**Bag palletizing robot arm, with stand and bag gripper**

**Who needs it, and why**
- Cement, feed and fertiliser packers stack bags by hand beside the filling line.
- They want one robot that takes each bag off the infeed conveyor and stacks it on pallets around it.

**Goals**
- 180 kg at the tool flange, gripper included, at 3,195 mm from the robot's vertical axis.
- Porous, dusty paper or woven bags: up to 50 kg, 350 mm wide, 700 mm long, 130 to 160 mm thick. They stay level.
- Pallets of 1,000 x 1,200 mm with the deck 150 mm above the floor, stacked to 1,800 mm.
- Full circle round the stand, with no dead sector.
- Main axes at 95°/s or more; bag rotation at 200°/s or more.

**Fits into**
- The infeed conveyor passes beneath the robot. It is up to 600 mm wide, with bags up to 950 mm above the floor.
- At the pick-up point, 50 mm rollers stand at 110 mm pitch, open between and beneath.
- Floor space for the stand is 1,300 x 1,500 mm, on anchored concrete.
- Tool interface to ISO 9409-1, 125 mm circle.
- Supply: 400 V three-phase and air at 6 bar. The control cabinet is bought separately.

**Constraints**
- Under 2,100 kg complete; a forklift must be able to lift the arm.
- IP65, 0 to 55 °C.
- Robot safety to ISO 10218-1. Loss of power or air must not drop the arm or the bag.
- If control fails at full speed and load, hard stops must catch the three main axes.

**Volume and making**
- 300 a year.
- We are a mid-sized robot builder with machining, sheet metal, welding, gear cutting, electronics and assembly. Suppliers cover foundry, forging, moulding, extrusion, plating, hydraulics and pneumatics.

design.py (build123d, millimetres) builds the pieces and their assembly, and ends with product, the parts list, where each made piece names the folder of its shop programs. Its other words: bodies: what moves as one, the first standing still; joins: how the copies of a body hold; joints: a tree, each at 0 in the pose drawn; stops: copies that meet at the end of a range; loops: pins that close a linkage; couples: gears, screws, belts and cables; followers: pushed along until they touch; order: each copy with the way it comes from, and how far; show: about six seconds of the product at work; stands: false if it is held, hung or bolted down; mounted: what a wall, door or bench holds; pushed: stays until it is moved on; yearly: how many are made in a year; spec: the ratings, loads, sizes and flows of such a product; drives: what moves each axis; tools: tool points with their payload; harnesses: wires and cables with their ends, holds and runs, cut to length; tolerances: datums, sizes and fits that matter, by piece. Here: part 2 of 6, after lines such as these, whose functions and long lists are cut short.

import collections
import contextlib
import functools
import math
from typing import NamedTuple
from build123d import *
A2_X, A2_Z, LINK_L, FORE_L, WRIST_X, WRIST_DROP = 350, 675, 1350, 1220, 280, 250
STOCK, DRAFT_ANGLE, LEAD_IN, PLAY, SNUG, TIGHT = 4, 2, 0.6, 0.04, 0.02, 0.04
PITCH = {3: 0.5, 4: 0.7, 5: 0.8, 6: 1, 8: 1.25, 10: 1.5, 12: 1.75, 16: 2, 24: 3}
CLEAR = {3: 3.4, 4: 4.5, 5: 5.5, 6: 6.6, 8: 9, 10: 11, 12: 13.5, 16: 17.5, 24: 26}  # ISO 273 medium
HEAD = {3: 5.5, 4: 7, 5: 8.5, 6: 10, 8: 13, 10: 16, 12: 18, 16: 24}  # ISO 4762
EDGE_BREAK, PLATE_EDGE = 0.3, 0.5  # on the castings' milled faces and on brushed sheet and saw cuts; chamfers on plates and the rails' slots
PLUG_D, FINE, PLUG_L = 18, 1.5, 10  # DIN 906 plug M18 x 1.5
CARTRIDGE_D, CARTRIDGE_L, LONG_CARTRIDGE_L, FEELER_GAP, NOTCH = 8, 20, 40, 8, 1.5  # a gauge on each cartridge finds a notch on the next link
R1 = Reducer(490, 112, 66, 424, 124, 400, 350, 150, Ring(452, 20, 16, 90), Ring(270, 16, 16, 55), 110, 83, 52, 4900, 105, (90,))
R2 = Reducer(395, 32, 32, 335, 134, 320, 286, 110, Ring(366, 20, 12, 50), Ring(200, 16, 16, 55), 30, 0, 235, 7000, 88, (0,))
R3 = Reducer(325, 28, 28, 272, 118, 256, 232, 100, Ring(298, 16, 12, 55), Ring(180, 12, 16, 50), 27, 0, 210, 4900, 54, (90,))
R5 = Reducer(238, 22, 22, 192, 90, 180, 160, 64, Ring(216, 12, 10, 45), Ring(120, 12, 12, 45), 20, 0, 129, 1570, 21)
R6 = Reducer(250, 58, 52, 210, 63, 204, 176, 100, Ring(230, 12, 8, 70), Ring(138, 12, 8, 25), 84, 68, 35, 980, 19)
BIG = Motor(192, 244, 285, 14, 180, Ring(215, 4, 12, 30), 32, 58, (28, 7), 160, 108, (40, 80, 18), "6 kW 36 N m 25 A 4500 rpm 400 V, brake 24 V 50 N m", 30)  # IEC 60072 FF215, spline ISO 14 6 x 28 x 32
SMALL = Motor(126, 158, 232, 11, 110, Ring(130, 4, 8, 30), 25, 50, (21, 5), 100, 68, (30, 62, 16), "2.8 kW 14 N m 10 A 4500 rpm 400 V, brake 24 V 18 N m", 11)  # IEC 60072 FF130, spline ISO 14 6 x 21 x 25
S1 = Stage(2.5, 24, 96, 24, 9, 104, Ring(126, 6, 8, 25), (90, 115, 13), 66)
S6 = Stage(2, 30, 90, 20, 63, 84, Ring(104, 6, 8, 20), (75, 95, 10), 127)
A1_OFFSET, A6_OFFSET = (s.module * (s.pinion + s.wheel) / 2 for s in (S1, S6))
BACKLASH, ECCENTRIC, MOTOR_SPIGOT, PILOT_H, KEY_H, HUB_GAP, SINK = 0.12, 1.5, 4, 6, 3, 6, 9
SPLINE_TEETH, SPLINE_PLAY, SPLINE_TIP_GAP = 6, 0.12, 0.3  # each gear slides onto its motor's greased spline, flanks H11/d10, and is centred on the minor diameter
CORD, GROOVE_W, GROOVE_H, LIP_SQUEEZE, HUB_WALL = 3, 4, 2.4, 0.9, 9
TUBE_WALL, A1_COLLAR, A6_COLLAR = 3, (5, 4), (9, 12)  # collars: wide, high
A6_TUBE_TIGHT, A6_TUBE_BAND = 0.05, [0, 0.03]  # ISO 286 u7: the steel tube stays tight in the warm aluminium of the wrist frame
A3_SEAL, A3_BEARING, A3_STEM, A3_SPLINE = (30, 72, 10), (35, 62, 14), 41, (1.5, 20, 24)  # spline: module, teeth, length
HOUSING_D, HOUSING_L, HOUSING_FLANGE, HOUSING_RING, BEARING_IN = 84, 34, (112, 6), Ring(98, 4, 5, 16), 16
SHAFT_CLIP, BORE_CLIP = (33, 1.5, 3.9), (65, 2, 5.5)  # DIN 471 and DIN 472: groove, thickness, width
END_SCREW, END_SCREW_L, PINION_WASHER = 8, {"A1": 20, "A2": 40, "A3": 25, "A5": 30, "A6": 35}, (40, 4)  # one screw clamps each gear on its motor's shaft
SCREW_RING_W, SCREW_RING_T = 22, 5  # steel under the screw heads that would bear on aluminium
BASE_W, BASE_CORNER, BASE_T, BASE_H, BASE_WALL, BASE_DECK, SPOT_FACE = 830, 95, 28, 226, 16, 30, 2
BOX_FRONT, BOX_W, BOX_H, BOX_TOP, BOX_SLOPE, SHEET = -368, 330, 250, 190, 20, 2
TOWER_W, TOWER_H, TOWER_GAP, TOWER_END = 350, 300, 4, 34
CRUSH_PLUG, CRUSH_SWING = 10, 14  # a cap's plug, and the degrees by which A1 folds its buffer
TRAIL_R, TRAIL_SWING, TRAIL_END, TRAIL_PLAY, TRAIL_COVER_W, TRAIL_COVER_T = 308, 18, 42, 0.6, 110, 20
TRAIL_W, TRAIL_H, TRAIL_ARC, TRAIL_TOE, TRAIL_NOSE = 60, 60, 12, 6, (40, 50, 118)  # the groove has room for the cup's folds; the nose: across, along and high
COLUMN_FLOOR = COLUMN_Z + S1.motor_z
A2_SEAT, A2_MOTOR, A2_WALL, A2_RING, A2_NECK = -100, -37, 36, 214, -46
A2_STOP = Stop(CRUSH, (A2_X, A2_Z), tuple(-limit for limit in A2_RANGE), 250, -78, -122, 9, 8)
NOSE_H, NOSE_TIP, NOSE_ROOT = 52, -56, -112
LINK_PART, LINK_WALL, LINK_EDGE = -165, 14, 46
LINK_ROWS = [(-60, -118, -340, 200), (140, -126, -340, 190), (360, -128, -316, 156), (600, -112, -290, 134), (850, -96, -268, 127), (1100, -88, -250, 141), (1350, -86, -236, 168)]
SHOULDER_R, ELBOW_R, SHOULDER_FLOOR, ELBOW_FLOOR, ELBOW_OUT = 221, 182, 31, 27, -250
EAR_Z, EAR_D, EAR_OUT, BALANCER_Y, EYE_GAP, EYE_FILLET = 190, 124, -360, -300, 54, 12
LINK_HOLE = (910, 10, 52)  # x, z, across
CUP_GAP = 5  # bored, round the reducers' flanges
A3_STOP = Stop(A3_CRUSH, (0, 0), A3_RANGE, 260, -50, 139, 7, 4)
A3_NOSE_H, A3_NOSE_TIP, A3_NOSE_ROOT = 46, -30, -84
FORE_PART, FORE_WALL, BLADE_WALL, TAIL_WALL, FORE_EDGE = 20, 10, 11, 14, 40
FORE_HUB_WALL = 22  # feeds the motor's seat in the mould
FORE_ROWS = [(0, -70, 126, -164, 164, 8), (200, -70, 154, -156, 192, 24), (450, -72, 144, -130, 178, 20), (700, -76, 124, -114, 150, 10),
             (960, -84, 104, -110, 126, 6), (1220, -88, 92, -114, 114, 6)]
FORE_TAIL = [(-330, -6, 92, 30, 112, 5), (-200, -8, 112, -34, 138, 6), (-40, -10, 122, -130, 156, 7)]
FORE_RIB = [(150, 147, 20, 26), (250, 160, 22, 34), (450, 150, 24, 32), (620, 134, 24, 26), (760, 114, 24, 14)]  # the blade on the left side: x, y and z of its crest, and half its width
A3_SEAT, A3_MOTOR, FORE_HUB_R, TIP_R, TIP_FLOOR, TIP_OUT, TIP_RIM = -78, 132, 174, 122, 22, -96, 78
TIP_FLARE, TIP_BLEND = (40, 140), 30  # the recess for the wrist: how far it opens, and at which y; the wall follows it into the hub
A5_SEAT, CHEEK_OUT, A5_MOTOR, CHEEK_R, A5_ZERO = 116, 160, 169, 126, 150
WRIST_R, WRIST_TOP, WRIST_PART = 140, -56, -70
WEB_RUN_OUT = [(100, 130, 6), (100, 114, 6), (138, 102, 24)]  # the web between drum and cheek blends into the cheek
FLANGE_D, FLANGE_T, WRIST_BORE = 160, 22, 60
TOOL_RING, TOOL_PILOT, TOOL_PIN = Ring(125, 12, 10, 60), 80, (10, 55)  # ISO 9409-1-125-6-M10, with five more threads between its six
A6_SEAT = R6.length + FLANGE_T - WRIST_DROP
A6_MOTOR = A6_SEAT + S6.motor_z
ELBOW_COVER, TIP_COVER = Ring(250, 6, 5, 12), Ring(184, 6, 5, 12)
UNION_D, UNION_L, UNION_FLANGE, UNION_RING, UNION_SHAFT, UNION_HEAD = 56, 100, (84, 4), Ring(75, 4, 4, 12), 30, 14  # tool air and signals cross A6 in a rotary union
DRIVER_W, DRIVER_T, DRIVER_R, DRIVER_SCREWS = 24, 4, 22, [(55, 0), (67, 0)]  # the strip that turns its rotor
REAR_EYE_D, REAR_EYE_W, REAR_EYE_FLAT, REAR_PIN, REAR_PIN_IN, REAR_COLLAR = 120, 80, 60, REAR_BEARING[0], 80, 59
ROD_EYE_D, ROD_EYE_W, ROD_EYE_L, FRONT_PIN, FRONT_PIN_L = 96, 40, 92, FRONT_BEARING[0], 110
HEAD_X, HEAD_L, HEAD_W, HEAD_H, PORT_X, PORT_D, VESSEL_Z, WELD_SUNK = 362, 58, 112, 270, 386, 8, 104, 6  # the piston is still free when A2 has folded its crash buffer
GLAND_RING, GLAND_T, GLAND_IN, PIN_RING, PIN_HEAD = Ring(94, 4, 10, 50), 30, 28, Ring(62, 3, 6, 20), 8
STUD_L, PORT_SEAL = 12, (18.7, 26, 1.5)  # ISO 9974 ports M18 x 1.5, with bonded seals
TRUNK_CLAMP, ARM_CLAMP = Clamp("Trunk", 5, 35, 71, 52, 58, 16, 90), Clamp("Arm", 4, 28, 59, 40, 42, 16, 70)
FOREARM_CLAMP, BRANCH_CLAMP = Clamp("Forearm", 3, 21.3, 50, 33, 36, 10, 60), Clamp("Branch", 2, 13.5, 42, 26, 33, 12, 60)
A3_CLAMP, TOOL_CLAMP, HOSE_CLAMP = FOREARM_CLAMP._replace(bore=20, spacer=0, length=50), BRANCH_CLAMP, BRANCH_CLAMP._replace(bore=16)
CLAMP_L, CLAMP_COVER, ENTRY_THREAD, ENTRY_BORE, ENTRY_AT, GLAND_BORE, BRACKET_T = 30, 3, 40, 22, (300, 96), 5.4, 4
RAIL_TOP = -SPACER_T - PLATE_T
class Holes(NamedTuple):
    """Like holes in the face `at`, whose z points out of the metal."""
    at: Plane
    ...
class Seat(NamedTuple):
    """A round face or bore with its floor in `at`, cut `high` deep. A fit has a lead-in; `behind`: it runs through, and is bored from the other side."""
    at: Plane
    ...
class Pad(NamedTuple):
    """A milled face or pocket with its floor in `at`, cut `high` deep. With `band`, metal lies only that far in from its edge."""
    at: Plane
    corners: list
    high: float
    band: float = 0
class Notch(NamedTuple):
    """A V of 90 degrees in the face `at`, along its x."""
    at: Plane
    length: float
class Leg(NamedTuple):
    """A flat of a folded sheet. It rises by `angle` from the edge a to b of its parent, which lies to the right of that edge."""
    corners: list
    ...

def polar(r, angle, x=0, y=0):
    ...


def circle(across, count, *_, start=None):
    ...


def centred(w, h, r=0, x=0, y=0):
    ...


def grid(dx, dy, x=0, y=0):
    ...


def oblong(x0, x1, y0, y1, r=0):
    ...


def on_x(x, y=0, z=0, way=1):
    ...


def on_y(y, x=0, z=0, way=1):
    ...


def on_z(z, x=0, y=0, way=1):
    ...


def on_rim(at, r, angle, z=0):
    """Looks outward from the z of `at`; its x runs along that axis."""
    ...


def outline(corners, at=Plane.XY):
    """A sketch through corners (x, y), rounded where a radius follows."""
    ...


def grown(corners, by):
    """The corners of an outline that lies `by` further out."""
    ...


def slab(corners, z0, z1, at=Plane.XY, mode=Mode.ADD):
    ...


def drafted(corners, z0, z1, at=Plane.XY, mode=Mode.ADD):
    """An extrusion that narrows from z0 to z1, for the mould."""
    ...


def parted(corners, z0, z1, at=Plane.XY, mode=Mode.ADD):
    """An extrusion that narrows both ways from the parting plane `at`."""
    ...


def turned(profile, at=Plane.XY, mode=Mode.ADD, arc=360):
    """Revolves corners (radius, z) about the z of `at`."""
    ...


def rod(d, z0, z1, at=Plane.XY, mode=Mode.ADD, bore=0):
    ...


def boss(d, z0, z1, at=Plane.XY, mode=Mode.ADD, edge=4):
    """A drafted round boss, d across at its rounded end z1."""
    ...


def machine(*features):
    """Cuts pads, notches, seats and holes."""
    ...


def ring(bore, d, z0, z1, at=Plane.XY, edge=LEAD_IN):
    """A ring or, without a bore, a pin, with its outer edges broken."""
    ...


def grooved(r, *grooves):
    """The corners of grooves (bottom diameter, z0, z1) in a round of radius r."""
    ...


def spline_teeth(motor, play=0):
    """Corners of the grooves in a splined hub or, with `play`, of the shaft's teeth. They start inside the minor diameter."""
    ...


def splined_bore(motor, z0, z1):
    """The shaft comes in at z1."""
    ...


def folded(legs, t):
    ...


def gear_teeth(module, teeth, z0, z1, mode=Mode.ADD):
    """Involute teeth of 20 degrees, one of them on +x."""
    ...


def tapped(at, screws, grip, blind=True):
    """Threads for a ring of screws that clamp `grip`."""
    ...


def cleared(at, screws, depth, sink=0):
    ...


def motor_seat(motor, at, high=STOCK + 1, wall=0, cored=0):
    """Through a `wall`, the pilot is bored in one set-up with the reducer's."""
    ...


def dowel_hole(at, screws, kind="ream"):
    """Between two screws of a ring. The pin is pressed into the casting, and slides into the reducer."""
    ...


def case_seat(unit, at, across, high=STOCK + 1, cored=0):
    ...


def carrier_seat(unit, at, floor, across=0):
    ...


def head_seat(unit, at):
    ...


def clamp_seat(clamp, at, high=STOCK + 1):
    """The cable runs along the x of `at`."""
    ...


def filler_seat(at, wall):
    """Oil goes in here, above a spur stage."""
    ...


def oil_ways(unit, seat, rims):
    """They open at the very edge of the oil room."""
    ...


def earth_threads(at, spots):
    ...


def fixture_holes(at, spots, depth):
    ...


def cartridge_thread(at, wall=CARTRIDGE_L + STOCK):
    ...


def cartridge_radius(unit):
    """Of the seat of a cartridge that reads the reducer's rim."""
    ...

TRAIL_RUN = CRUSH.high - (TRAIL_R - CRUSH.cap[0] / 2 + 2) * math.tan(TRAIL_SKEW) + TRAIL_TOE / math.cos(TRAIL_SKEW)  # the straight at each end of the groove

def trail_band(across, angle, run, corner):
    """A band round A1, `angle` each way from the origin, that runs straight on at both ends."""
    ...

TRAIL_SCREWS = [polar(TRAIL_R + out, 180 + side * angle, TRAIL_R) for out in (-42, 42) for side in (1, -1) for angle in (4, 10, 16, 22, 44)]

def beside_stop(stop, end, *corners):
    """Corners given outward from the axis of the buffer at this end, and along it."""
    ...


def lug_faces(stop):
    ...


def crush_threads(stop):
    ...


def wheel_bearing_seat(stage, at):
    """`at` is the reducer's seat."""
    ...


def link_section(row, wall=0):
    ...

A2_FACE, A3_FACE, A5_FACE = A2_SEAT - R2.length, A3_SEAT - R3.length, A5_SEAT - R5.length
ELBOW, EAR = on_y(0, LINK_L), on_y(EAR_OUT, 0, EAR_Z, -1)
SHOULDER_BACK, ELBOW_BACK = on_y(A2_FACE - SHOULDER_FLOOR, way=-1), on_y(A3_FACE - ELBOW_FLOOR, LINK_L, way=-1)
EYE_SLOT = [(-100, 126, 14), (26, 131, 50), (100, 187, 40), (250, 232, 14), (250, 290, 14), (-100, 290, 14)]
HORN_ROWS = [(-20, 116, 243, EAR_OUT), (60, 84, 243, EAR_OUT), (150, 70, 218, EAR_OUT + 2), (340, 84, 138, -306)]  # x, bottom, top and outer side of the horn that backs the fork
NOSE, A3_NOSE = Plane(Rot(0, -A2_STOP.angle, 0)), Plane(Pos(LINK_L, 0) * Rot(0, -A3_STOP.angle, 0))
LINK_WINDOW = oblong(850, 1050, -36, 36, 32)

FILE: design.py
SHOULDER_CLAMP, ELBOW_CLAMP = on_y(A2_FACE - SHOULDER_FLOOR, 64, way=-1), on_y(-254, 1110, way=-1)
CUPS = [(R2, A2_SEAT, on_y(0)), (R3, A3_SEAT, ELBOW)]  # over the reducers
A2_CARTRIDGE = on_rim(on_y(A2_SEAT, way=-1), cartridge_radius(R2), -90, 18)  # A2 is zeroed at -90 degrees, A3 at 90
A3_CARTRIDGE = on_rim(on_y(A3_SEAT, LINK_L, way=-1), cartridge_radius(R3), 0, 18)
GAUGE_PADS = [Plane(at.origin, at.z_dir, (0, 1, 0)) for at in (A2_CARTRIDGE, A3_CARTRIDGE)]  # x looks out of the cup


def horn_section(row):
    x, bottom, top, outer = row
    return outline([(outer, bottom, 12), (outer, top, 16), (LINK_PART, top + 7), (LINK_PART + 28, top - 12, 10), (LINK_PART + 28, top - 50), (LINK_PART - 100, bottom - 3)], on_x(x))


def stop_nose(stop, high, tip, root, hub, *rows):
    """The nose along x, on a buttress that rises from the radius `hub`. Rows: y, crest, and half the width at the crest and at the hub."""
    crest, flank = stop.radius + high / 2, math.tan(math.radians(stop.arc))
    plan = [(r, side * r * flank, 5) for side in (-1, 1) for r in (crest, crest - high - 2)[::side]]
    with BuildPart() as nose:
        loft([outline([(hub, -foot), (out, -half, 20), (out, half, 20), (hub, foot)], on_y(y, way=-1)) for y, out, half, foot in rows], ruled=True)
        loft([outline(grown(plan, by), on_y(y, way=-1)) for y, by in ((root - 1, 7), (root + 3, 2.5), (root + 9, 0.5), (tip, -0.5))], ruled=True)
    return nose.part


@functools.cache
def link_skin():
    back, crest, a3_crest = A2_FACE - SHOULDER_FLOOR - STOCK, A2_STOP.radius + NOSE_H / 2, A3_STOP.radius + A3_NOSE_H / 2
    nose = stop_nose(A2_STOP, NOSE_H, NOSE_TIP, NOSE_ROOT, 180, (NOSE_ROOT, crest + 8, 54, 106), (LINK_PART, crest + 10, 54, 110), (back + 28, SHOULDER_R + 2, 54, 96))
    a3_nose = stop_nose(A3_STOP, A3_NOSE_H, A3_NOSE_TIP, A3_NOSE_ROOT, 156, (A3_NOSE_ROOT, a3_crest + 8, 46, 66), (LINK_PART, a3_crest + 10, 48, 70), (LINK_PART - 44, ELBOW_R + 30, 40, 58))
    with BuildPart() as skin:
        loft([link_section(row) for row in LINK_ROWS])
        slab([(-80, back + 30), (45, -360), (-80, -360)], -250, 250, mode=Mode.SUBTRACT)  # the beam runs out into the hub
        turned([(0, A2_SEAT - 4), (SHOULDER_R - 3, A2_SEAT - 4, 4), (SHOULDER_R, LINK_PART), (SHOULDER_R - 4, back, 26), (0, back)], on_y(0))
        turned([(0, A3_SEAT - 4), (ELBOW_R - 3, A3_SEAT - 4, 2), (ELBOW_R, LINK_PART), (ELBOW_R - 8, ELBOW_OUT - 3, 38), (0, ELBOW_OUT - 3)], ELBOW)
        turned([(0, EAR_OUT - 3), (EAR_D / 2, EAR_OUT - 3, 10), (EAR_D / 2 + 7, LINK_PART), (EAR_D / 2 - 12, LINK_PART + 30, 16), (0, LINK_PART + 30)], on_y(0, 0, EAR_Z))
        loft([horn_section(row) for row in HORN_ROWS], ruled=True)
        add(nose.moved(NOSE.location))
        add(a3_nose.moved(A3_NOSE.location))
        for at in GAUGE_PADS:
            rise = at.origin.Y - LINK_PART
            parted(oblong(-22, 6, -20, 20, 6), -14, rise + 12, at.offset(-rise))
        drafted(centred(CLAMP_L + 14, ARM_CLAMP.width + 14, 8), -12, 3, ELBOW_CLAMP)
        boss(222, 40, STOCK, ELBOW_BACK, Mode.SUBTRACT)
    return skin.part


@functools.cache
def link_rooms():
    back = A2_FACE - SHOULDER_FLOOR - STOCK
    with BuildPart() as slot:
        slab(EYE_SLOT, -EYE_GAP / 2, EYE_GAP / 2, on_y(BALANCER_Y, way=-1))
        fillet(slot.edges().filter_by(Axis.Y, reverse=True), EYE_FILLET)
    with BuildPart() as room:
        loft([link_section(row, LINK_WALL) for row in LINK_ROWS])
        slab(oblong(-100, 80, -400, 0), -250, 250, mode=Mode.SUBTRACT)
        boss(2 * SHOULDER_R - 14, -90, back, on_y(0), Mode.SUBTRACT, 30)
        rod(2 * ELBOW_R, -320, -60, ELBOW, Mode.SUBTRACT)
        slab([(60, 96), (210, 176), (210, 260), (60, 260)], 0, 400, Plane.XZ, Mode.SUBTRACT)  # the fork's root is solid
        boss(240, back, -400, on_y(0))
        drafted(LINK_WINDOW, 220, 320, Plane.XZ)
        boss(LINK_HOLE[2], -130, -50, on_y(0, *LINK_HOLE[:2]))
        add(slot.part)
    with BuildPart() as cups:
        for unit, seat, at in CUPS:
            r, floor = unit.flange / 2, seat - unit.length + STOCK
            turned([(0, seat + 30), (r + 1.5, seat + 30), (r + 2.5, seat - 6), (r + 1, seat - 62, 30), (unit.body / 2 + 14, floor, 8), (0, floor)], at)
    return [room.part, *cups.solids()]


A2_CARRIER_SEAT, A3_CARRIER_SEAT = carrier_seat(R2, on_y(A2_FACE), SHOULDER_FLOOR), carrier_seat(R3, on_y(A3_FACE, LINK_L), ELBOW_FLOOR)
LINK_LEFT = [*[Seat(at.offset(seat - unit.flange_t - 16), unit.flange + 2 * CUP_GAP, unit.flange_t + 18, unit.flange - 2) for unit, seat, at in CUPS],
             *[Pad(at.offset(-15), oblong(0, 24, -34, 34, 11), 28) for at in GAUGE_PADS], cartridge_thread(A2_CARTRIDGE), cartridge_thread(A3_CARTRIDGE)]
LINK_EARTH = polar(72, 75)
LINK_RIGHT = [head_seat(R2, SHOULDER_BACK), head_seat(R3, ELBOW_BACK), clamp_seat(ARM_CLAMP, SHOULDER_CLAMP)[1], *clamp_seat(ARM_CLAMP, ELBOW_CLAMP), earth_threads(SHOULDER_BACK, [LINK_EARTH]),
              Seat(on_y(ELBOW_OUT, LINK_L, way=-1), 330, STOCK, 190), tapped(on_y(ELBOW_OUT, LINK_L, way=-1), ELBOW_COVER, SHEET),
              Seat(EAR, EAR_D + 6, STOCK + 1), Seat(EAR.offset(-FRONT_PIN_L - 2), FRONT_PIN, FRONT_PIN_L + 2, fit=True), tapped(EAR, PIN_RING, PIN_HEAD)]
LINK_FIXTURE = fixture_holes(on_y(-80), grid(880, 150, 700), 270)


def make_link_arm():
    with BuildPart() as link:
        add(link_skin())
        add(link_rooms(), mode=Mode.SUBTRACT)
        machine(*A2_CARRIER_SEAT, *A3_CARRIER_SEAT, *LINK_LEFT, *LINK_RIGHT, LINK_FIXTURE)
    return link.part


def fore_section(row, wall=0, edge=FORE_EDGE):
    x, right, left, z0, z1, crease = row
    wide, narrow = left - FORE_PART, FORE_PART - right
    corners = [(FORE_PART, z0), (left - crease, z0 + 0.08 * wide, edge), (left, (z0 + z1) / 2 - 10, 30), (left - crease, z1 - 0.24 * wide, edge), (FORE_PART, z1),
               (right, z1 - 0.14 * narrow, edge), (right, z0 + 0.1 * narrow, edge)]
    return outline(grown(corners, -wall), on_x(x))


def blade(wall=0):
    """The blade on the forearm's left side or, with `wall`, the hollow behind it."""
    loft([outline([(y - wall - 14, z - half), (y - wall, z - half / 4), (y - wall, z + half / 4), (y - wall - 14, z + half)], on_x(x)) for x, y, z, half in FORE_RIB])


TIP, TIP_BACK = on_y(0, FORE_L), on_y(A5_FACE - TIP_FLOOR, FORE_L, way=-1)
FORE_WINDOW, A3_WALL = oblong(790, 980, -32, 32, 28), 42
FORE_CLAMP, FORE_ENTRY = on_y(-94, 1040, way=-1), on_y(-76, *ENTRY_AT, -1)
BACK_PAD = (130, 196)  # x and top of the pad for the A3 cable
BACK_CLAMP = Plane(Pos(BACK_PAD[0], FORE_PART, BACK_PAD[1]) * Rot(DRAFT_ANGLE, 0, 0) * Pos(0, -42, 0) * Rot(0, 0, 90))
A3_CASE, A3_OIL = on_y(A3_SEAT, way=-1), [(FORE_HUB_R - 2, -90), (FORE_HUB_R - 2, 135)]
NOTCH_STUD, NOTCH_SHANK = (24, 4), (8, 8)  # the bright stud that the wrist's cartridge reads
A5_NOTCH, A3_LUG_SIDE, A3_LUG_FACE = on_y(98, FORE_L - A5_ZERO), A3_SEAT + 6, A3_STOP.face - STOCK - 2  # the draft takes some of the seats' stock
A3_LUGS = [beside_stop(A3_STOP, end, (-130, 0, 0), (-90, 0, 0), (-54, A3_LUG_FACE, 50), (26, A3_LUG_FACE, 6), (20, A3_STOP.face + 54, 24), (-170, A3_STOP.face + 116, 0))
           for end in A3_STOP.ends]
BELLY_RIB = [(110, -170, 0), (110, -100, 0), (240, -84, 40), (380, -150, 0)]  # fills the corner behind the lower lug


@functools.cache
def fore_skin():
    with BuildPart() as tail:
        loft([fore_section(row, edge=22) for row in FORE_TAIL])
        slab([(-400, FORE_PART - 100), (FORE_TAIL[0][0] + 14, FORE_PART - 100), (FORE_TAIL[0][0] + 4, FORE_PART), (FORE_TAIL[0][0] + 24, FORE_PART + 100), (-400, FORE_PART + 100)], 0, 200, mode=Mode.SUBTRACT)
    with BuildPart() as skin:
        loft([fore_section(row) for row in FORE_ROWS])
        turned([(0, A3_SEAT - STOCK), (FORE_HUB_R - 4, A3_SEAT - STOCK, 3), (FORE_HUB_R, FORE_PART), (FORE_HUB_R - 5, A3_MOTOR + STOCK, 40), (0, A3_MOTOR + STOCK)], on_y(0))
        add(tail.part)
        blade()
        turned([(0, TIP_OUT - 3), (TIP_R - 5, TIP_OUT - 3, 14), (TIP_R, FORE_PART), (TIP_R - 4, 100), (0, 100)], TIP)
        for lug in A3_LUGS:
            parted(lug, -14, FORE_PART - A3_LUG_SIDE, on_y(FORE_PART, way=-1))
        parted(oblong(BACK_PAD[0] - 32, BACK_PAD[0] + 32, BACK_PAD[1] - 36, BACK_PAD[1], 6), -8, 62, on_y(FORE_PART, way=-1))
        drafted(centred(CLAMP_L + 14, FOREARM_CLAMP.width + 22, 12), -16, 3, FORE_CLAMP)
        boss(60, -12, 3, FORE_ENTRY, edge=2)
        r, (flare, mouth) = R5.body / 2, TIP_FLARE
        turned([(0, mouth), (CHEEK_R + flare, mouth), (CHEEK_R + 2, TIP_RIM, 10), (r + 8, TIP_RIM), (r + 5, A5_FACE + STOCK, 4), (0, A5_FACE + STOCK)], TIP, Mode.SUBTRACT)
        boss(156, 120, STOCK, TIP_BACK, Mode.SUBTRACT)
        boss(NOTCH_STUD[0] + 2, -8, 3, A5_NOTCH, edge=2)
    return skin.part


@functools.cache
def fore_rooms():
    inside, r, (flare, mouth) = (A3_SEAT + A3_WALL, A3_MOTOR - 30), FORE_HUB_R - FORE_HUB_WALL, TIP_FLARE
    with BuildPart() as room:
        loft([fore_section(row, FORE_WALL) for row in FORE_ROWS])
        blade(BLADE_WALL)  # keeps the wall even
        slab(BELLY_RIB, -A3_STOP.y - 10, -A3_SEAT, Plane.XZ, Mode.SUBTRACT)
        turned([(0, -150), (TIP_R + 2, -150), (TIP_R + 2, TIP_RIM - TIP_BLEND, TIP_BLEND), (CHEEK_R + flare + FORE_WALL, mouth), (0, mouth)], TIP, Mode.SUBTRACT)
        rod(2 * FORE_HUB_R - 6, -150, inside[0], on_y(0), Mode.SUBTRACT)
        rod(BIG.diagonal + 30, inside[1], 160, on_y(0), Mode.SUBTRACT)
        turned([(0, inside[0]), (r - 5, inside[0], 10), (r, FORE_PART), (r - 5, inside[1], 10), (0, inside[1])], on_y(0))
        loft([fore_section(row, TAIL_WALL, 22) for row in FORE_TAIL])
        slab(oblong(-400, FORE_TAIL[0][0] + 34, -100, 200), -100, 200, mode=Mode.SUBTRACT)
        boss(46, 30, -50, on_y(0, -245, 62))
        boss(150, 80, 200, on_y(0))
        drafted(FORE_WINDOW, 50, 150, Plane.XZ)
    return [room.part]


A5_CARRIER_SEAT = carrier_seat(R5, on_y(A5_FACE, FORE_L), TIP_FLOOR)
FORE_LEFT = [*motor_seat(BIG, on_y(A3_MOTOR), 20)[:2], Holes(on_y(A3_MOTOR), circle(*BIG.ring), BIG.ring.thread, 31, "tap"),
             Seat(A5_NOTCH, NOTCH_STUD[0] + 6, STOCK), Holes(A5_NOTCH, [(0, 0)], NOTCH_SHANK[0], FORE_WALL + 2, "ream")]
A3_HOUSING = A3_CASE.offset(-PILOT_H - 1)
FORE_RIGHT = [*case_seat(R3, A3_CASE, 2 * FORE_HUB_R), Seat(A3_HOUSING.offset(-HOUSING_FLANGE[1]), HOUSING_FLANGE[0] + 1, HOUSING_FLANGE[1]),
              Seat(A3_CASE.offset(-A3_WALL - 1), HOUSING_D, A3_WALL - PILOT_H - HOUSING_FLANGE[1], fit=True), tapped(A3_HOUSING.offset(-HOUSING_FLANGE[1]), HOUSING_RING, HOUSING_FLANGE[1]),
              *oil_ways(R3, A3_CASE, A3_OIL), *lug_faces(A3_STOP), *crush_threads(A3_STOP), head_seat(R5, TIP_BACK),
              Seat(on_y(TIP_OUT, FORE_L, way=-1), 2 * TIP_R + 20, STOCK, 130), tapped(on_y(TIP_OUT, FORE_L, way=-1), TIP_COVER, SHEET), *clamp_seat(FOREARM_CLAMP, FORE_CLAMP, STOCK + 3),
              Seat(FORE_ENTRY, 70, STOCK), Holes(FORE_ENTRY, [(0, 0)], ENTRY_THREAD, 22, "tap", fine=FINE)]
FORE_BACK = clamp_seat(A3_CLAMP, BACK_CLAMP)[1]
FORE_FIXTURE = fixture_holes(on_y(-100, way=-1), [(-195, 10), (-195, 90), *grid(0, 120, 990)], 240)


def make_forearm():
    with BuildPart() as forearm:
        add(fore_skin())
        add(fore_rooms(), mode=Mode.SUBTRACT)
        machine(*FORE_LEFT, *A5_CARRIER_SEAT, *FORE_RIGHT, FORE_BACK, FORE_FIXTURE)
    return forearm.part


A6_AXIS, WRIST_CLAMP = on_z(0, WRIST_X), Plane((196, -56, WRIST_TOP), (0, 1, 0), (0, 0, 1))
A5_CARTRIDGE = on_y(A5_NOTCH.origin.Y + NOTCH_STUD[1] + FEELER_GAP + CARTRIDGE_L, -A5_ZERO)  # A5 is zeroed with the forearm level
A5_CASE, A5_OIL, A6_FILLER = on_y(A5_SEAT, way=-1), [(-A6_SEAT - 3, -90), (CHEEK_R + 1, 90)], on_z(WRIST_TOP, WRIST_X + 70, -10)


@functools.cache
def wrist_skin():
    low, c = A6_SEAT - STOCK, CHEEK_R
    with BuildPart() as skin:
        cheek = [(-c - 3, WRIST_PART), (-c + 4, c, c - 10), (c - 4, c, c - 10), (c + 6, A6_MOTOR - 6, 30), (WRIST_X, A6_MOTOR - 6), (WRIST_X, low + 8), (-40, low + 8, 80)]
        slab(cheek, -CHEEK_OUT - 20, -A5_SEAT + 20, Plane.XZ)
        slab([(A5_SEAT - 8, WRIST_PART), (A5_SEAT - 3, c + 1), (CHEEK_OUT + 3, c + 1), (CHEEK_OUT + 8, WRIST_PART), (CHEEK_OUT + 2, low), (A5_SEAT - 4, low)], -200, 400, Plane.YZ, Mode.INTERSECT)
        fillet([e for e in skin.edges() if e.center().Y > CHEEK_OUT and e.center().Z > A6_MOTOR + 10], 18)
        parted(oblong(-72, 72, CHEEK_OUT - 12, A5_MOTOR + 8, 8), -6, SMALL.square / 2 + 4 - WRIST_PART, on_z(WRIST_PART))  # pad under the A5 motor
        parted(oblong(-A5_ZERO - 18, 20 - c, A5_SEAT - 4, A5_CARTRIDGE.origin.Y + 6, 6), -10, 14 - WRIST_PART, on_z(WRIST_PART))  # ear for the zeroing cartridge
        turned([(0, low), (WRIST_R - 3, low, 3), (WRIST_R, WRIST_PART), (WRIST_R - 2, WRIST_TOP + 3, 10), (0, WRIST_TOP + 3)], A6_AXIS)  # drum
        turned([(0, low + 6), (44, low + 6, 16), (87, -104, 50), (90, WRIST_PART), (87, A6_MOTOR + STOCK, 4), (0, A6_MOTOR + STOCK)], on_z(0, WRIST_X, A6_OFFSET))  # bulge over the pinion
        parted([*WEB_RUN_OUT, (146, 10, 6), (WRIST_X, 10, 6), (WRIST_X, 130, 6)], -22, 12, on_z(WRIST_PART))  # web
    return skin.part


def wrist_room():
    with BuildPart() as room:
        boss(R6.spigot - 14, A6_SEAT - STOCK, A6_SEAT + S6.wheel_z + S6.width + 3, A6_AXIS, edge=2)
        boss(R6.spigot - 20, A6_SEAT, A6_SEAT - 30, A6_AXIS)
        turned([(0, -122), (46, -122, 24), (49, WRIST_PART), (46, 10), (0, 10)], on_z(0, WRIST_X, A6_OFFSET))
    return room.part


WRIST_BELOW = [*case_seat(R6, on_z(A6_SEAT, WRIST_X, way=-1), 2 * WRIST_R + 4, cored=150), *wheel_bearing_seat(S6, on_z(A6_SEAT, WRIST_X, way=-1))]
WRIST_ABOVE = [Seat(on_z(A6_MOTOR, WRIST_X, A6_OFFSET), 184, STOCK + 1, 88), *motor_seat(SMALL, on_z(A6_MOTOR, WRIST_X, A6_OFFSET))[1:],
               Seat(on_z(WRIST_TOP, WRIST_X), R6.bore + 18, A6_MOTOR - WRIST_TOP),
               Seat(on_z(WRIST_TOP - 13, WRIST_X), R6.bore - 2, 13, fit=True, behind=True), *clamp_seat(FOREARM_CLAMP, WRIST_CLAMP), *filler_seat(A6_FILLER, 23)]
WRIST_LEFT = [Pad(on_y(A5_MOTOR), centred(170, 170, 30), 9), *motor_seat(SMALL, on_y(A5_MOTOR), wall=A5_MOTOR - A5_SEAT - PILOT_H)[1:], Seat(A5_CARTRIDGE, 40, STOCK + 1), cartridge_thread(A5_CARTRIDGE, CARTRIDGE_L - 2)]
WRIST_RIGHT = case_seat(R5, A5_CASE, 2 * CHEEK_R + 2, 9)
WRIST_OIL_WAYS = oil_ways(R5, A5_CASE, A5_OIL)

WRIST_FIXTURE = [fixture_holes(on_z(WRIST_TOP), [(147, 64), (146, 98), (172, 99)], 40), fixture_holes(on_y(100, way=-1), [(26, -142), (110, -135), (-148, -56)], 70)]


def make_wrist_frame():
    with BuildPart() as wrist:
        add(wrist_skin())
        add(wrist_room(), mode=Mode.SUBTRACT)
        machine(*WRIST_BELOW, *WRIST_ABOVE, *WRIST_LEFT, *WRIST_RIGHT, *WRIST_OIL_WAYS, *WRIST_FIXTURE)
    return wrist.part


# ---------------------------------------------------------------- reducers

def zone(unit, *shares):
    return [round(unit.length * share, 1) for share in shares]


def bearing_radii(unit):
    """Bore, raceway and outside of the main bearings."""
    return unit.carrier / 2 - unit.carrier // 22, unit.carrier / 2 - 1, unit.carrier / 2 + 4


def crank_circle(unit):
    return unit.carrier / 2 + unit.sun / 2 - 2


def crank_d(unit):
    return unit.carrier // 9


def drain(unit):
    """The plug of an upright unit, and its way to the lowest oil, between the lower bearing and the seal."""
    bearing_end, seal = zone(unit, 0.74, 0.8)
    at = on_rim(Plane.XY, unit.flange / 2, 180 - 720 / unit.case_ring.count, (bearing_end + seal) / 2 - 3)
    return [Holes(at, [(0, 0)], PLUG_D, PLUG_L + 3, fine=FINE), Holes(at, [(-3, 0)], math.floor(seal - bearing_end), unit.flange / 2 - bearing_radii(unit)[2] + 2)]


A6_ZERO, HOLDER_T = 30, 6  # A6 is zeroed at this angle, where the bright plate on its case carries the cartridge
HOLDER_AT = on_rim(Plane.XY, FLANGE_D / 2 + FEELER_GAP + LONG_CARTRIDGE_L - HOLDER_T, -A6_ZERO, R6.length + FLANGE_T / 2)
HOLDER_THREADS = Holes(HOLDER_AT, grid(0, 28, 46), 5, 12, "tap")


def sealed_spigot(seat, high):
    """A spigot under z = 0, with the O-ring's groove round it."""
    d = seat - PLAY
    ring(0, d, -high, 2)
    rod(seat + 2 * GROOVE_W, 0, GROOVE_H, mode=Mode.SUBTRACT, bore=d)


def plain_threads(holes):
    return holes._replace(kind="drill", blind=False)


def make_reducer_case(unit):
    _, _, outside = bearing_radii(unit)
    pins_from, pins_to, seal = zone(unit, 0.3, 0.6, 0.8)
    end = unit.length - 5
    with BuildPart() as case:
        ring(0, unit.flange, 0, unit.flange_t, edge=2)
        ring(0, unit.body, 0, end, edge=2)
        sealed_spigot(unit.spigot, PILOT_H)
        turned([(0, -PILOT_H), (outside, -PILOT_H), (outside, pins_from), (outside - 4, pins_from), (outside - 4, pins_to), (outside, pins_to), (outside, seal),
                (outside + 4, seal), (outside + 4, end), (0, end)], mode=Mode.SUBTRACT)
        if unit.grip < unit.flange_t:  # scallops for the screw heads
            for k in range(unit.case_ring.count):
                head = HEAD[unit.case_ring.thread] / 2
                scallop = oblong(unit.case_ring.across / 2 - head - 1.5, unit.flange, -head - 3, head + 3, head + 1)
                slab(scallop, unit.grip, end, Plane(Rot(0, 0, 360 * (k + 0.5) / unit.case_ring.count)), Mode.SUBTRACT)
        machine(cleared(on_z(unit.grip), unit.case_ring, unit.grip), dowel_hole(on_z(0, way=-1), unit.case_ring, "drill"), *(drain(unit) if unit.bore else []),
                *[Notch(on_rim(Plane.XY, unit.flange / 2, angle, unit.flange_t / 2), unit.flange_t) for angle in unit.notch])
        if unit is R6:
            machine(Pad(HOLDER_AT, centred(160, 80), STOCK), plain_threads(HOLDER_THREADS))
    return case.part


def carrier_threads(unit, floor):
    return tapped(on_z(unit.length), unit.carrier_ring, floor)


def make_reducer_carrier(unit, floor):
    bore, race, _ = bearing_radii(unit)
    lip, a, b, c, d = zone(unit, 0.13, 0.16, 0.3, 0.6, 0.74)
    r = unit.carrier / 2
    with BuildPart() as carrier:
        turned([(0, lip), (race - 1, lip), (race - 1, a), (bore, a), (bore, b), (0, b)])
        turned([(0, c), (bore, c), (bore, d), (race - 1, d), (race - 1, d + 1), (r, d + 1), (r, unit.length), (0, unit.length)])
        for x, y in circle(crank_circle(unit), 3):
            rod(crank_d(unit), b, c, on_z(0, x, y))
        ring(0, unit.pilot - PLAY, c, unit.length + PILOT_H)
        machine(Holes(on_z(lip, way=-1), circle(crank_circle(unit), 3, start=0), crank_d(unit), c + 6 - lip), plain_threads(carrier_threads(unit, floor)))
        if unit is not R6:
            machine(dowel_hole(on_z(unit.length), unit.carrier_ring, "drill"))
        if unit.bore:
            machine(Holes(on_z(lip, way=-1), [(0, 0)], unit.bore, unit.length, sink=(unit.sun - 6, b - lip - 3)))
            rod(unit.bore + 12, unit.length - 2, unit.length + PILOT_H, mode=Mode.SUBTRACT)
        else:
            rod(unit.sun, lip, b, mode=Mode.SUBTRACT)
    return carrier.part


@functools.cache
def make_main_bearing_ring(unit, outer):
    bore, race, outside = bearing_radii(unit)
    a, b, c, d = zone(unit, 0.16, 0.3, 0.6, 0.74)
    with BuildPart() as bearing:
        rod(2 * (outside if outer else race), 0, min(b - a, d - c), bore=2 * race + 0.1 if outer else 2 * bore)
    return bearing.part


@functools.cache
def make_cycloid_disc(unit):
    b, c = zone(unit, 0.3, 0.6)
    t = (c - b) / 2 - 0.5
    with BuildPart() as disc:
        rod(unit.carrier - 2 * ECCENTRIC - 1, 0, t, bore=max(unit.bore + 6, unit.sun))
        machine(Holes(on_z(t), circle(crank_circle(unit), 6, start=0), crank_d(unit) + 4, t))
    return disc.part


@functools.cache
def make_crankshaft(unit):
    gear_from, gear_to, b, c = zone(unit, 0.025, 0.12, 0.3, 0.6)
    with BuildPart() as crank:
        rod(crank_circle(unit) - unit.sun - 1, gear_from, gear_to)  # planet gear
        rod(crank_d(unit), gear_to, c + 6)
        rod(crank_d(unit) + 4, b, (b + c) / 2, on_z(0, ECCENTRIC))
        rod(crank_d(unit) + 4, (b + c) / 2, c, on_z(0, -ECCENTRIC))
    return crank.part


@functools.cache
def make_lip_seal(shaft, d, width):
    lip, r = shaft / 2 - LIP_SQUEEZE, d / 2 + 0.1
    with BuildPart() as seal:
        turned([(lip, 0), (lip + 2.6, 0), (lip + 3.4, width - 2), (r - 2, width - 2), (r - 2, 0), (r, 0), (r, width), (lip + 1.7, width), (lip, 1.5)])
    return seal.part


def make_output_seal(unit):
    return make_lip_seal(unit.carrier, 2 * bearing_radii(unit)[2] + 8, unit.length - 5 - zone(unit, 0.8)[0])


def make_tube_seal(unit):
    return make_lip_seal(unit.bore - 3, unit.bore + 12, 8)


MOTOR_WALL = {R2: A2_MOTOR - A2_SEAT, R3: A3_MOTOR - A3_SEAT, R5: A5_MOTOR - A5_SEAT}  # between the motor's and the reducer's seat


def make_input_gear(unit, motor):
    """In the motor's frame."""
    wall, (gear_from, gear_to) = MOTOR_WALL[unit], zone(unit, 0.02, 0.12)
    with BuildPart() as gear:
        ring(0, motor.shaft + 2 * HUB_WALL, -motor.shaft_l - 4, -HUB_GAP - 1)
        ring(0, unit.sun - 2, -wall - gear_from, -motor.shaft_l)
        rod(unit.sun, -wall - gear_to, -wall - gear_from)
        splined_bore(motor, -motor.shaft_l, -HUB_GAP - 1)
        rod(CLEAR[END_SCREW], -wall - gear_to, 0, mode=Mode.SUBTRACT)
    return gear.part


# The long A3 input gear is located by a bearing of its own beside the sun, and floats in a spline on the motor
COUPLING_WEB = 6
SPLINE_FROM = BIG.shaft_l + COUPLING_WEB + END_SCREW + 3


def make_a3_coupling():
    """In the motor's frame."""
    module, teeth, length = A3_SPLINE
    with BuildPart() as coupling:
        ring(0, BIG.shaft + 2 * HUB_WALL, -SPLINE_FROM - length, -HUB_GAP - 1)
        splined_bore(BIG, -BIG.shaft_l, -HUB_GAP - 1)
        rod(CLEAR[END_SCREW], -SPLINE_FROM, 0, mode=Mode.SUBTRACT)
        gear_teeth(module + 0.01, teeth, -SPLINE_FROM - length, -BIG.shaft_l - COUPLING_WEB, Mode.SUBTRACT)
    return coupling.part


def make_a3_input_gear():
    """z = 0 is the face of the bearing's housing, and z points to the reducer."""
    (module, teeth, length), (bore, _, width), (groove, clip, _) = A3_SPLINE, A3_BEARING, SHAFT_CLIP
    end, gear_from, gear_to = (PILOT_H + 1 + z for z in (SPLINE_FROM - MOTOR_WALL[R3], *zone(R3, 0.02, 0.12)))
    seat, shoulder = (bore + 0.014) / 2, -BEARING_IN - width  # ISO 286 k5
    with BuildPart() as gear:
        turned([(0, end + 1), (12, end + 1), (12, end + length + 3), (A3_STEM / 2, end + length + 12), (A3_STEM / 2, shoulder), (seat, shoulder),
                *grooved(seat, (groove, -BEARING_IN, clip + 0.1 - BEARING_IN)), (seat, 4.5 - BEARING_IN), (A3_SEAL[0] / 2, 5.5 - BEARING_IN), (A3_SEAL[0] / 2, 3), (R3.sun / 2 - 1, 8),
                (R3.sun / 2 - 1, gear_from), (0, gear_from)])
        rod(R3.sun, gear_from, gear_to)
        gear_teeth(module, teeth, end, end + length)  # crowned and greased
    return gear.part


HOUSING_GROOVE, CLIP_SEAT = (HOUSING_D - 2 * GROOVE_H, -18, GROOVE_W - 18), (BORE_CLIP[0], -BEARING_IN, BORE_CLIP[1] + 0.15 - BEARING_IN)
HOUSING_PROFILE = [(A3_BEARING[1] / 2 - 3, -HOUSING_L), (HOUSING_D / 2 - 1, -HOUSING_L), ((HOUSING_D - SNUG) / 2, 1 - HOUSING_L), *grooved((HOUSING_D - SNUG) / 2, HOUSING_GROOVE),
                   ((HOUSING_D - SNUG) / 2, -HOUSING_FLANGE[1]), (HOUSING_FLANGE[0] / 2, -HOUSING_FLANGE[1]), (HOUSING_FLANGE[0] / 2, 0), (A3_SEAL[1] / 2 + LEAD_IN, 0), (A3_SEAL[1] / 2, -LEAD_IN),
                   (A3_SEAL[1] / 2, -A3_SEAL[2]), (A3_BEARING[1] / 2 + LEAD_IN, -A3_SEAL[2]), ((A3_BEARING[1] - SNUG) / 2, -A3_SEAL[2] - LEAD_IN),
                   *grooved((A3_BEARING[1] - SNUG) / 2, CLIP_SEAT)[::-1], ((A3_BEARING[1] - SNUG) / 2, -BEARING_IN - A3_BEARING[2]), (A3_BEARING[1] / 2 - 3, -BEARING_IN - A3_BEARING[2])]
HOUSING_HOLES = cleared(Plane.XY, HOUSING_RING, HOUSING_FLANGE[1])


def make_a3_bearing_housing():
    """Steel keeps its grip on the bearing and the seal when the aluminium round it is warm."""
    with BuildPart() as housing:
        turned(HOUSING_PROFILE)
        machine(HOUSING_HOLES)
    return housing.part


def sleeve_threads(stage):
    return Holes(on_z(-stage.wheel_z, way=-1), circle(*stage.ring), stage.ring.thread, 11, "tap")


def make_input_sleeve(unit, stage):
    gear_to, b = zone(unit, 0.12, 0.3)
    top, (journal, _, width) = -stage.wheel_z - stage.width - 2, stage.bearing
    with BuildPart() as sleeve:
        ring(0, journal + 0.02, top - 1 - width, top)
        rod(journal + 5, top - 1, top)
        ring(0, stage.seat - PLAY, top, 2 - stage.wheel_z)
        rod(stage.ring.across + 20, -stage.wheel_z, 11 - stage.wheel_z)
        rod(unit.sun, -stage.wheel_z, gear_to)
        rod(unit.sun - 6.1, gear_to, b - 3.1)
        rod(unit.bore, -200, 200, mode=Mode.SUBTRACT)
        machine(plain_threads(sleeve_threads(stage)))
    return sleeve.part


# ---------------------------------------------------------------- motors
# Bought units, drawn part by part

def motor_zones(motor):
    """End of the winding room, start of the brake room, start of the resolver."""
    return round(0.61 * motor.length), round(0.7 * motor.length), motor.length - 32


@functools.cache
def make_motor_housing(motor):
    w, cap, (bore, d, width) = motor.square, motor.length - 30, motor.bearing
    winding, brake, _ = motor_zones(motor)
    flute = motor.ring.across / 2 / math.sqrt(2) - HEAD[motor.ring.thread] / 2 - 1.5
    with BuildPart() as housing:
        slab(centred(w, w), 0, cap)
        ring_profile = [(0, 0), (motor.diagonal / 2, 0), (motor.diagonal / 2, cap - 8), (motor.diagonal / 2 - 8, cap), (0, cap)]
        turned(ring_profile, mode=Mode.INTERSECT)
        for a in (0, 90, 180, 270):
            slab(oblong(flute, w, flute, w, HEAD[motor.ring.thread] / 2 + 1), motor.flange_t, cap, Plane(Rot(0, 0, a)), Mode.SUBTRACT)
            for z in (32, winding):  # seams of the end shields
                slab(oblong(w / 2 - 1, w, -w, w), z, z + 2, Plane(Rot(0, 0, a)), Mode.SUBTRACT)
        turned([(0, cap), (0.45 * w, cap), (0.42 * w, motor.length, 8), (0, motor.length)])
        for x, y in circle(0.66 * w, 4):  # screws of the end cap
            ring(0, HEAD[4], motor.length - 1, motor.length + 3, on_z(0, x, y))
        sealed_spigot(motor.spigot, MOTOR_SPIGOT)
        turned([(0, -MOTOR_SPIGOT), (bore / 2 + 8, -MOTOR_SPIGOT), (bore / 2 + 8, 4), (bore / 2 + 7, 4), (bore / 2 + 7, 8), (d / 2, 8), (d / 2, 30), (motor.stator / 2, 30),
                (motor.stator / 2, winding), (d / 2, winding), (d / 2, winding + width + 2), (d / 2 - 4, winding + width + 2), (d / 2 - 4, brake), (0.35 * w, brake),
                (0.35 * w, motor.length - 5), (0, motor.length - 5)], mode=Mode.SUBTRACT)
        machine(cleared(on_z(motor.flange_t), motor.ring, motor.flange_t))
    return housing.part


def end_thread(motor):
    return Holes(on_z(-motor.shaft_l, way=-1), [(0, 0)], END_SCREW, 22, "tap")


@functools.cache
def make_motor_rotor(motor):
    (bore, _, width), (winding, _, _) = motor.bearing, motor_zones(motor)
    with BuildPart() as rotor:
        ring(0, motor.shaft, -motor.shaft_l, 0, edge=(motor.shaft - motor.spline[0]) / 2 + 1)
        slab(spline_teeth(motor, SPLINE_PLAY), -motor.shaft_l, 0, mode=Mode.INTERSECT)
        ring(0, motor.spline[0] - PLAY, -motor.shaft_l, 0)
        machine(plain_threads(end_thread(motor)))
        rod(bore, -HUB_GAP, motor.length - 9)
        rod(bore + 7, 8 + width, winding + 2)
        rod(motor.rotor, 38, winding - 8)
    return rotor.part


@functools.cache
def make_motor_stator(motor):
    with BuildPart() as stator:
        rod(motor.stator, 30, motor_zones(motor)[0] - 2, bore=motor.rotor + 2)
    return stator.part


@functools.cache
def make_motor_brake(motor):
    _, brake, resolver = motor_zones(motor)
    with BuildPart() as unit:
        rod(0.7 * motor.square, brake, resolver - 8, bore=motor.bearing[0] + 1)
    return unit.part


@functools.cache
def make_motor_resolver(motor):
    start = motor_zones(motor)[2]
    with BuildPart() as unit:
        rod(0.7 * motor.square, start, start + 4, bore=motor.bearing[0] + 1)
        rod(motor.bearing[1], start, start + 20, bore=motor.bearing[0] + 1)
    return unit.part


def make_motor_seal(motor):
    return make_lip_seal(motor.bearing[0], motor.bearing[0] + 16, 8)


@functools.cache
def make_motor_socket(size):
    """An angled round socket that swivels on the motor's side; its mouth looks along x."""
    d, rise, reach = size
    with BuildPart() as socket:
        rod(d + 7, 0, 5)
        turned([(0, 0), (d / 2 + 1.5, 0), (d / 2 + 1.5, rise + d / 2 + 2.5, 6), (0, rise + d / 2 + 2.5)])
        rod(d, 0, reach, on_x(0, 0, rise))
        rod(d - 3, reach - 12, reach, on_x(0, 0, rise), Mode.SUBTRACT, d - 6)
    return socket.part


# ---------------------------------------------------------------- gears, tubes, flange and covers

def wheel_profile(stage):
    r, tip = stage.seat / 2, stage.module * (stage.wheel + 2) / 2
    return [(r + LEAD_IN, 0), (tip, 0), (tip, stage.width), (r, stage.width), (r, LEAD_IN)]


def wheel_holes(stage):
    return cleared(on_z(stage.width), stage.ring, stage.width, SINK)


# Only the teeth are hardened, by induction, so that the rings stay round: no machine here grinds flanks
def gear_wheel(stage):
    with BuildPart() as wheel:
        gear_teeth(stage.module, stage.wheel, 0, stage.width)
        machine(Seat(on_z(stage.width, way=-1), stage.seat, stage.width, fit=True), wheel_holes(stage))
    return wheel.part


def make_a1_wheel():
    return gear_wheel(S1)


def make_a6_wheel():
    return gear_wheel(S6)


PINION_OVER = 2  # the pinion's teeth stand out on both sides of the wheel's


def pinion_length(stage):
    return stage.motor_z - stage.wheel_z - HUB_GAP + PINION_OVER


def pinion_profile(stage, motor):
    r, hub, tip = motor.spline[0] / 2, motor.shaft / 2 + HUB_WALL, stage.module * (stage.pinion + 2) / 2
    teeth, length = stage.width + 2 * PINION_OVER, pinion_length(stage)
    return [(r, 0), (tip, 0), (tip, teeth), (hub, teeth), (hub, length), (r + LEAD_IN, length), (r, length - LEAD_IN)]


def gear_pinion(stage, motor):
    length = pinion_length(stage)
    with BuildPart() as pinion:
        gear_teeth(stage.module, stage.pinion, 0, stage.width + 2 * PINION_OVER)
        rod(motor.shaft + 2 * HUB_WALL, 0, length)
        splined_bore(motor, 0, length)
    return pinion.part


def disc_flat(d, holes):
    return Leg(centred(d, d, d / 2), holes)


def flat_piece(flat, t):
    with BuildPart() as piece:
        folded([flat], t)
    return piece.part


PINION_WASHER_FLAT = disc_flat(PINION_WASHER[0], [(0, 0, CLEAR[END_SCREW])])


@functools.cache
def make_pinion_washer():
    return flat_piece(PINION_WASHER_FLAT, PINION_WASHER[1])


def make_a1_pinion():
    return gear_pinion(S1, BIG)


def make_a6_pinion():
    return gear_pinion(S6, SMALL)


def tube_profile(unit, seat, length, wide, high, tight=TIGHT):
    """z = 0 is under the collar; the seat is pressed in, and the rest runs in the carrier's seal."""
    r = unit.bore / 2 - 1
    return [(r - TUBE_WALL + 1, -length), (r - 1, -length), (r - 0.5, 2 - length), (r - 0.5, -seat - 2), (r + tight, -seat), (r + tight, 0), (r + wide, 0), (r + wide, high),
            (r - TUBE_WALL + 2, high), (r - TUBE_WALL, high - 2), (r - TUBE_WALL, 1 - length)]


A1_TUBE, A6_TUBE = tube_profile(R1, 14, COLUMN_FLOOR - BASE_H + PILOT_H + 6, *A1_COLLAR), tube_profile(R6, 9, WRIST_TOP + WRIST_DROP - FLANGE_T + PILOT_H, *A6_COLLAR, A6_TUBE_TIGHT)
UNION_THREADS = Holes(on_z(A6_COLLAR[1]), circle(*UNION_RING), UNION_RING.thread, A6_COLLAR[1], "tap")


def make_a1_guide_tube():
    with BuildPart() as tube:
        turned(A1_TUBE)
    return tube.part


def make_a6_guide_tube():
    with BuildPart() as tube:
        turned(A6_TUBE)
        machine(UNION_THREADS)
    return tube.part


FLANGE_PROFILE = [(R6.pilot / 2 + LEAD_IN, -FLANGE_T), (FLANGE_D / 2, -FLANGE_T), (FLANGE_D / 2, -1), (FLANGE_D / 2 - 1, 0), (TOOL_PILOT / 2 + LEAD_IN, 0), (TOOL_PILOT / 2, -LEAD_IN),
                  (TOOL_PILOT / 2, -8), (WRIST_BORE / 2, -8), (WRIST_BORE / 2, PILOT_H + 2 - FLANGE_T), (R6.pilot / 2, PILOT_H + 2 - FLANGE_T), (R6.pilot / 2, LEAD_IN - FLANGE_T)]
TOOL_PIN_AT, *TOOL_SCREWS = circle(*TOOL_RING, start=0)
FLANGE_HOLES = [Holes(Plane.XY, TOOL_SCREWS, TOOL_RING.thread, FLANGE_T, "tap"), cleared(Plane.XY, R6.carrier_ring, FLANGE_T, SINK), Holes(Plane.XY, [TOOL_PIN_AT], TOOL_PIN[0], FLANGE_T, "ream")]
FLANGE_NOTCH = Notch(on_rim(Plane.XY, FLANGE_D / 2, 0, -FLANGE_T / 2), FLANGE_T + 2)


def make_tool_flange():
    """z = 0 is the tool's face, and z points to the tool."""
    with BuildPart() as flange:
        turned(FLANGE_PROFILE)
        machine(*FLANGE_HOLES, FLANGE_NOTCH)
    return flange.part


def screw_ring_flat(screws, spots):
    return disc_flat(screws.across + SCREW_RING_W, [*[(x, y, CLEAR[screws.thread]) for x, y in spots], (0, 0, screws.across - SCREW_RING_W - 8)])


WRIST_RING_FLAT, TOOL_RING_FLAT = screw_ring_flat(R5.carrier_ring, circle(*R5.carrier_ring)), screw_ring_flat(TOOL_RING, TOOL_SCREWS)
DRIVER_THREADS = Holes(on_z(SCREW_RING_T), DRIVER_SCREWS, 4, SCREW_RING_T, "tap")


def make_wrist_screw_ring():
    return flat_piece(WRIST_RING_FLAT, SCREW_RING_T)


def make_tool_screw_ring():
    with BuildPart() as washer:
        folded([TOOL_RING_FLAT], SCREW_RING_T)
        machine(DRIVER_THREADS)
    return washer.part


HOLDER_FLAT = Leg([(-11, -12, 4), (18, -26, 4), (68, -26, 3), (68, 26, 3), (18, 26, 4), (-11, 12, 4)], [(x, y, CLEAR[5]) for x, y in HOLDER_THREADS.spots])
HOLDER_THREAD = cartridge_thread(on_z(HOLDER_T), HOLDER_T)


def make_cartridge_holder():
    with BuildPart() as holder:
        folded([HOLDER_FLAT], HOLDER_T)
        machine(HOLDER_THREAD)
    return holder.part


STUD_PROFILE = [(0, -NOTCH_SHANK[1]), (NOTCH_SHANK[0] / 2 - LEAD_IN, -NOTCH_SHANK[1]), ((NOTCH_SHANK[0] + TIGHT) / 2, LEAD_IN - NOTCH_SHANK[1]), ((NOTCH_SHANK[0] + TIGHT) / 2, 0),
                (NOTCH_STUD[0] / 2, 0), (NOTCH_STUD[0] / 2, NOTCH_STUD[1] - LEAD_IN), (NOTCH_STUD[0] / 2 - LEAD_IN, NOTCH_STUD[1]), (0, NOTCH_STUD[1])]
STUD_NOTCH = Notch(on_z(NOTCH_STUD[1]), NOTCH_STUD[0] + 2)


def make_notch_stud():
    with BuildPart() as stud:
        turned(STUD_PROFILE)
        machine(STUD_NOTCH)
    return stud.part


def make_union_stator():
    """It hangs from z = 0 into the wrist's bore. Without seals, rings and brushes"""
    with BuildPart() as stator:
        ring(0, UNION_FLANGE[0], 0, UNION_FLANGE[1])
        ring(0, UNION_D, -UNION_L, 1)
        rod(UNION_SHAFT + 0.1, -UNION_L, -12, mode=Mode.SUBTRACT)
        rod(UNION_SHAFT + 12.1, 9.9 - UNION_L, 20.1 - UNION_L, mode=Mode.SUBTRACT)
        machine(cleared(on_z(UNION_FLANGE[1]), UNION_RING, UNION_FLANGE[1]))
    return stator.part


def make_union_rotor():
    with BuildPart() as rotor:
        rod(UNION_SHAFT, -UNION_L - 2, -12.5)
        rod(UNION_SHAFT + 12, 10 - UNION_L, 20 - UNION_L)  # its locating bearing
        ring(0, UNION_D - 2, -UNION_L - UNION_HEAD, -UNION_L - 0.5)
        slab(oblong(DRIVER_R - DRIVER_T - 1, UNION_D, -DRIVER_W / 2 - 0.4, DRIVER_W / 2 + 0.4), -UNION_L - UNION_HEAD, -UNION_L, mode=Mode.SUBTRACT)  # fork for the driver
    return rotor.part


DRIVER_OUT = DRIVER_R + 1.5 * DRIVER_T
DRIVER_RISE = WRIST_DROP + WRIST_TOP + A6_COLLAR[1] - UNION_L - 3 - RAIL_TOP + SCREW_RING_T - 1.5 * DRIVER_T
DRIVER = [Leg([(DRIVER_OUT, -DRIVER_W / 2), (72, -DRIVER_W / 2, 3), (72, DRIVER_W / 2, 3), (DRIVER_OUT, DRIVER_W / 2)], [(x, y, CLEAR[4]) for x, y in DRIVER_SCREWS]),
          Leg([(0, 0), (DRIVER_W, 0), (DRIVER_W, DRIVER_RISE, 3), (0, DRIVER_RISE, 3)], [], 0, (DRIVER_OUT, -DRIVER_W / 2), (DRIVER_OUT, DRIVER_W / 2), 90)]


def make_union_driver():
    with BuildPart() as driver:
        folded(DRIVER, DRIVER_T)
    return driver.part


def cover_flat(screws):
    return disc_flat(screws.across + 18, [(x, y, CLEAR[screws.thread]) for x, y in circle(*screws)])


def round_cover(screws):
    with BuildPart() as cover:
        folded([cover_flat(screws)], SHEET)
    return cover.part


def make_elbow_cover():
    return round_cover(ELBOW_COVER)


def make_wrist_cover():
    return round_cover(TIP_COVER)


def stud_relief(crush):
    return crush.stud[0] - 2.6, -3, 0


def stud_thread(crush):
    d, length = crush.stud
    return thread(True, d, PITCH[d], stud_relief(crush)[1], -length)


def crush_profile(crush):
    (stud, length), (foot, floor), r = crush.stud, crush.foot, crush.d / 2
    bore, rim = r - crush.wall, [(foot / 2, floor - EDGE_BREAK), (foot / 2 - EDGE_BREAK, floor), (r + 1, floor), (r, floor + 1)] * (foot > crush.d)
    return [(0, -length), (stud / 2 - 1, -length), (stud / 2, 1 - length), *grooved(stud / 2, stud_relief(crush)), (foot / 2 - 1, 0), (foot / 2, 1), *rim,
            (r, crush.top), (bore + LEAD_IN, crush.top), (bore, crush.top - LEAD_IN), (bore, floor), (0, floor)]


def buffer_cap_profile(crush):
    (d, thick), bore = crush.cap, crush.d / 2 - crush.wall
    return [(0, -CRUSH_PLUG), (bore - 1, -CRUSH_PLUG), (bore + 0.2, 2 - CRUSH_PLUG), (bore + 0.2, 0), (d / 2, 0), (d / 2, thick - 2), (d / 2 - 2, thick), (0, thick)]


@functools.cache
def make_crush_cup(crush):
    with BuildPart() as cup:
        turned(crush_profile(crush))
    return cup.part


@functools.cache
def make_buffer_cap(crush):
    with BuildPart() as cap:
        turned(buffer_cap_profile(crush))
    return cap.part


TRAIL_FOOT_PLAN, TRAIL_NOSE_PLAN = trail_band(TRAIL_W, TRAIL_ARC, TRAIL_TOE, 3), centred(*TRAIL_NOSE[:2], 2)
TRAIL_COVER_FLAT = Leg(trail_band(TRAIL_COVER_W, TRAIL_END, TRAIL_RUN + TOWER_END - 6, 16), [trail_band(TRAIL_NOSE[0] + 3, TRAIL_SWING + CRUSH_SWING, TRAIL_NOSE[1] / 2 + 4, 4)])
TRAIL_COVER_HOLES = Holes(on_z(TRAIL_COVER_T), TRAIL_SCREWS, CLEAR[12], TRAIL_COVER_T)


def make_trailing_stop():
    with BuildPart() as stop:
        slab(TRAIL_FOOT_PLAN, 0, TRAIL_H)
        slab(TRAIL_NOSE_PLAN, 0, TRAIL_NOSE[2])
    return stop.part


def make_trailing_stop_cover():
    with BuildPart() as cover:
        folded([TRAIL_COVER_FLAT], TRAIL_COVER_T)
        chamfer(cover.edges().filter_by(Plane.XY), EDGE_BREAK)  # the brush breaks rim and slot
        machine(TRAIL_COVER_HOLES)
    return cover.part


# ---------------------------------------------------------------- balancer
# Oil on the rod's side is pushed into two nitrogen accumulators as the link arm leans.
# Gas at 110 bar, oil filled to 125 bar with the rod fully in: 175 bar and 6800 N m at full stretch.
# A fast full stroke reaches 216 bar from 20 C and 250 bar from 55 C; the disc bursts at 320 bar


def grease_way(eye, bearing):
    """From the top of an eye to the groove round its bearing."""
    return [Holes(on_y(eye / 2), [(0, 0)], 6, 7, "tap", True), Holes(on_y(eye / 2), [(0, 0)], 4, (eye - bearing[1]) / 2 + 1)]


def eye_bores(width, bearing):
    """The outer ring is pressed in as far as a shoulder."""
    _, d, wide = bearing
    return [Seat(on_z(-wide / 2), d - SNUG, (width + wide) / 2, fit=True), Seat(on_z(-width / 2 - 1), d - 8, (width - wide) / 2 + 1)]  # ISO 286 N7


def port(at, spots=((0, 0),)):
    """A spot face, and the thread square to it."""
    return [Seat(at, PORT_SEAL[1] + 4, SPOT_FACE + 1, spots=spots), Holes(at, spots, PLUG_D, STUD_L + 2, "tap", True, fine=FINE)]


BARREL_L = HEAD_X + HEAD_L - WELD_SUNK - REAR_EYE_FLAT  # its front weld lies sunk in the head's bore
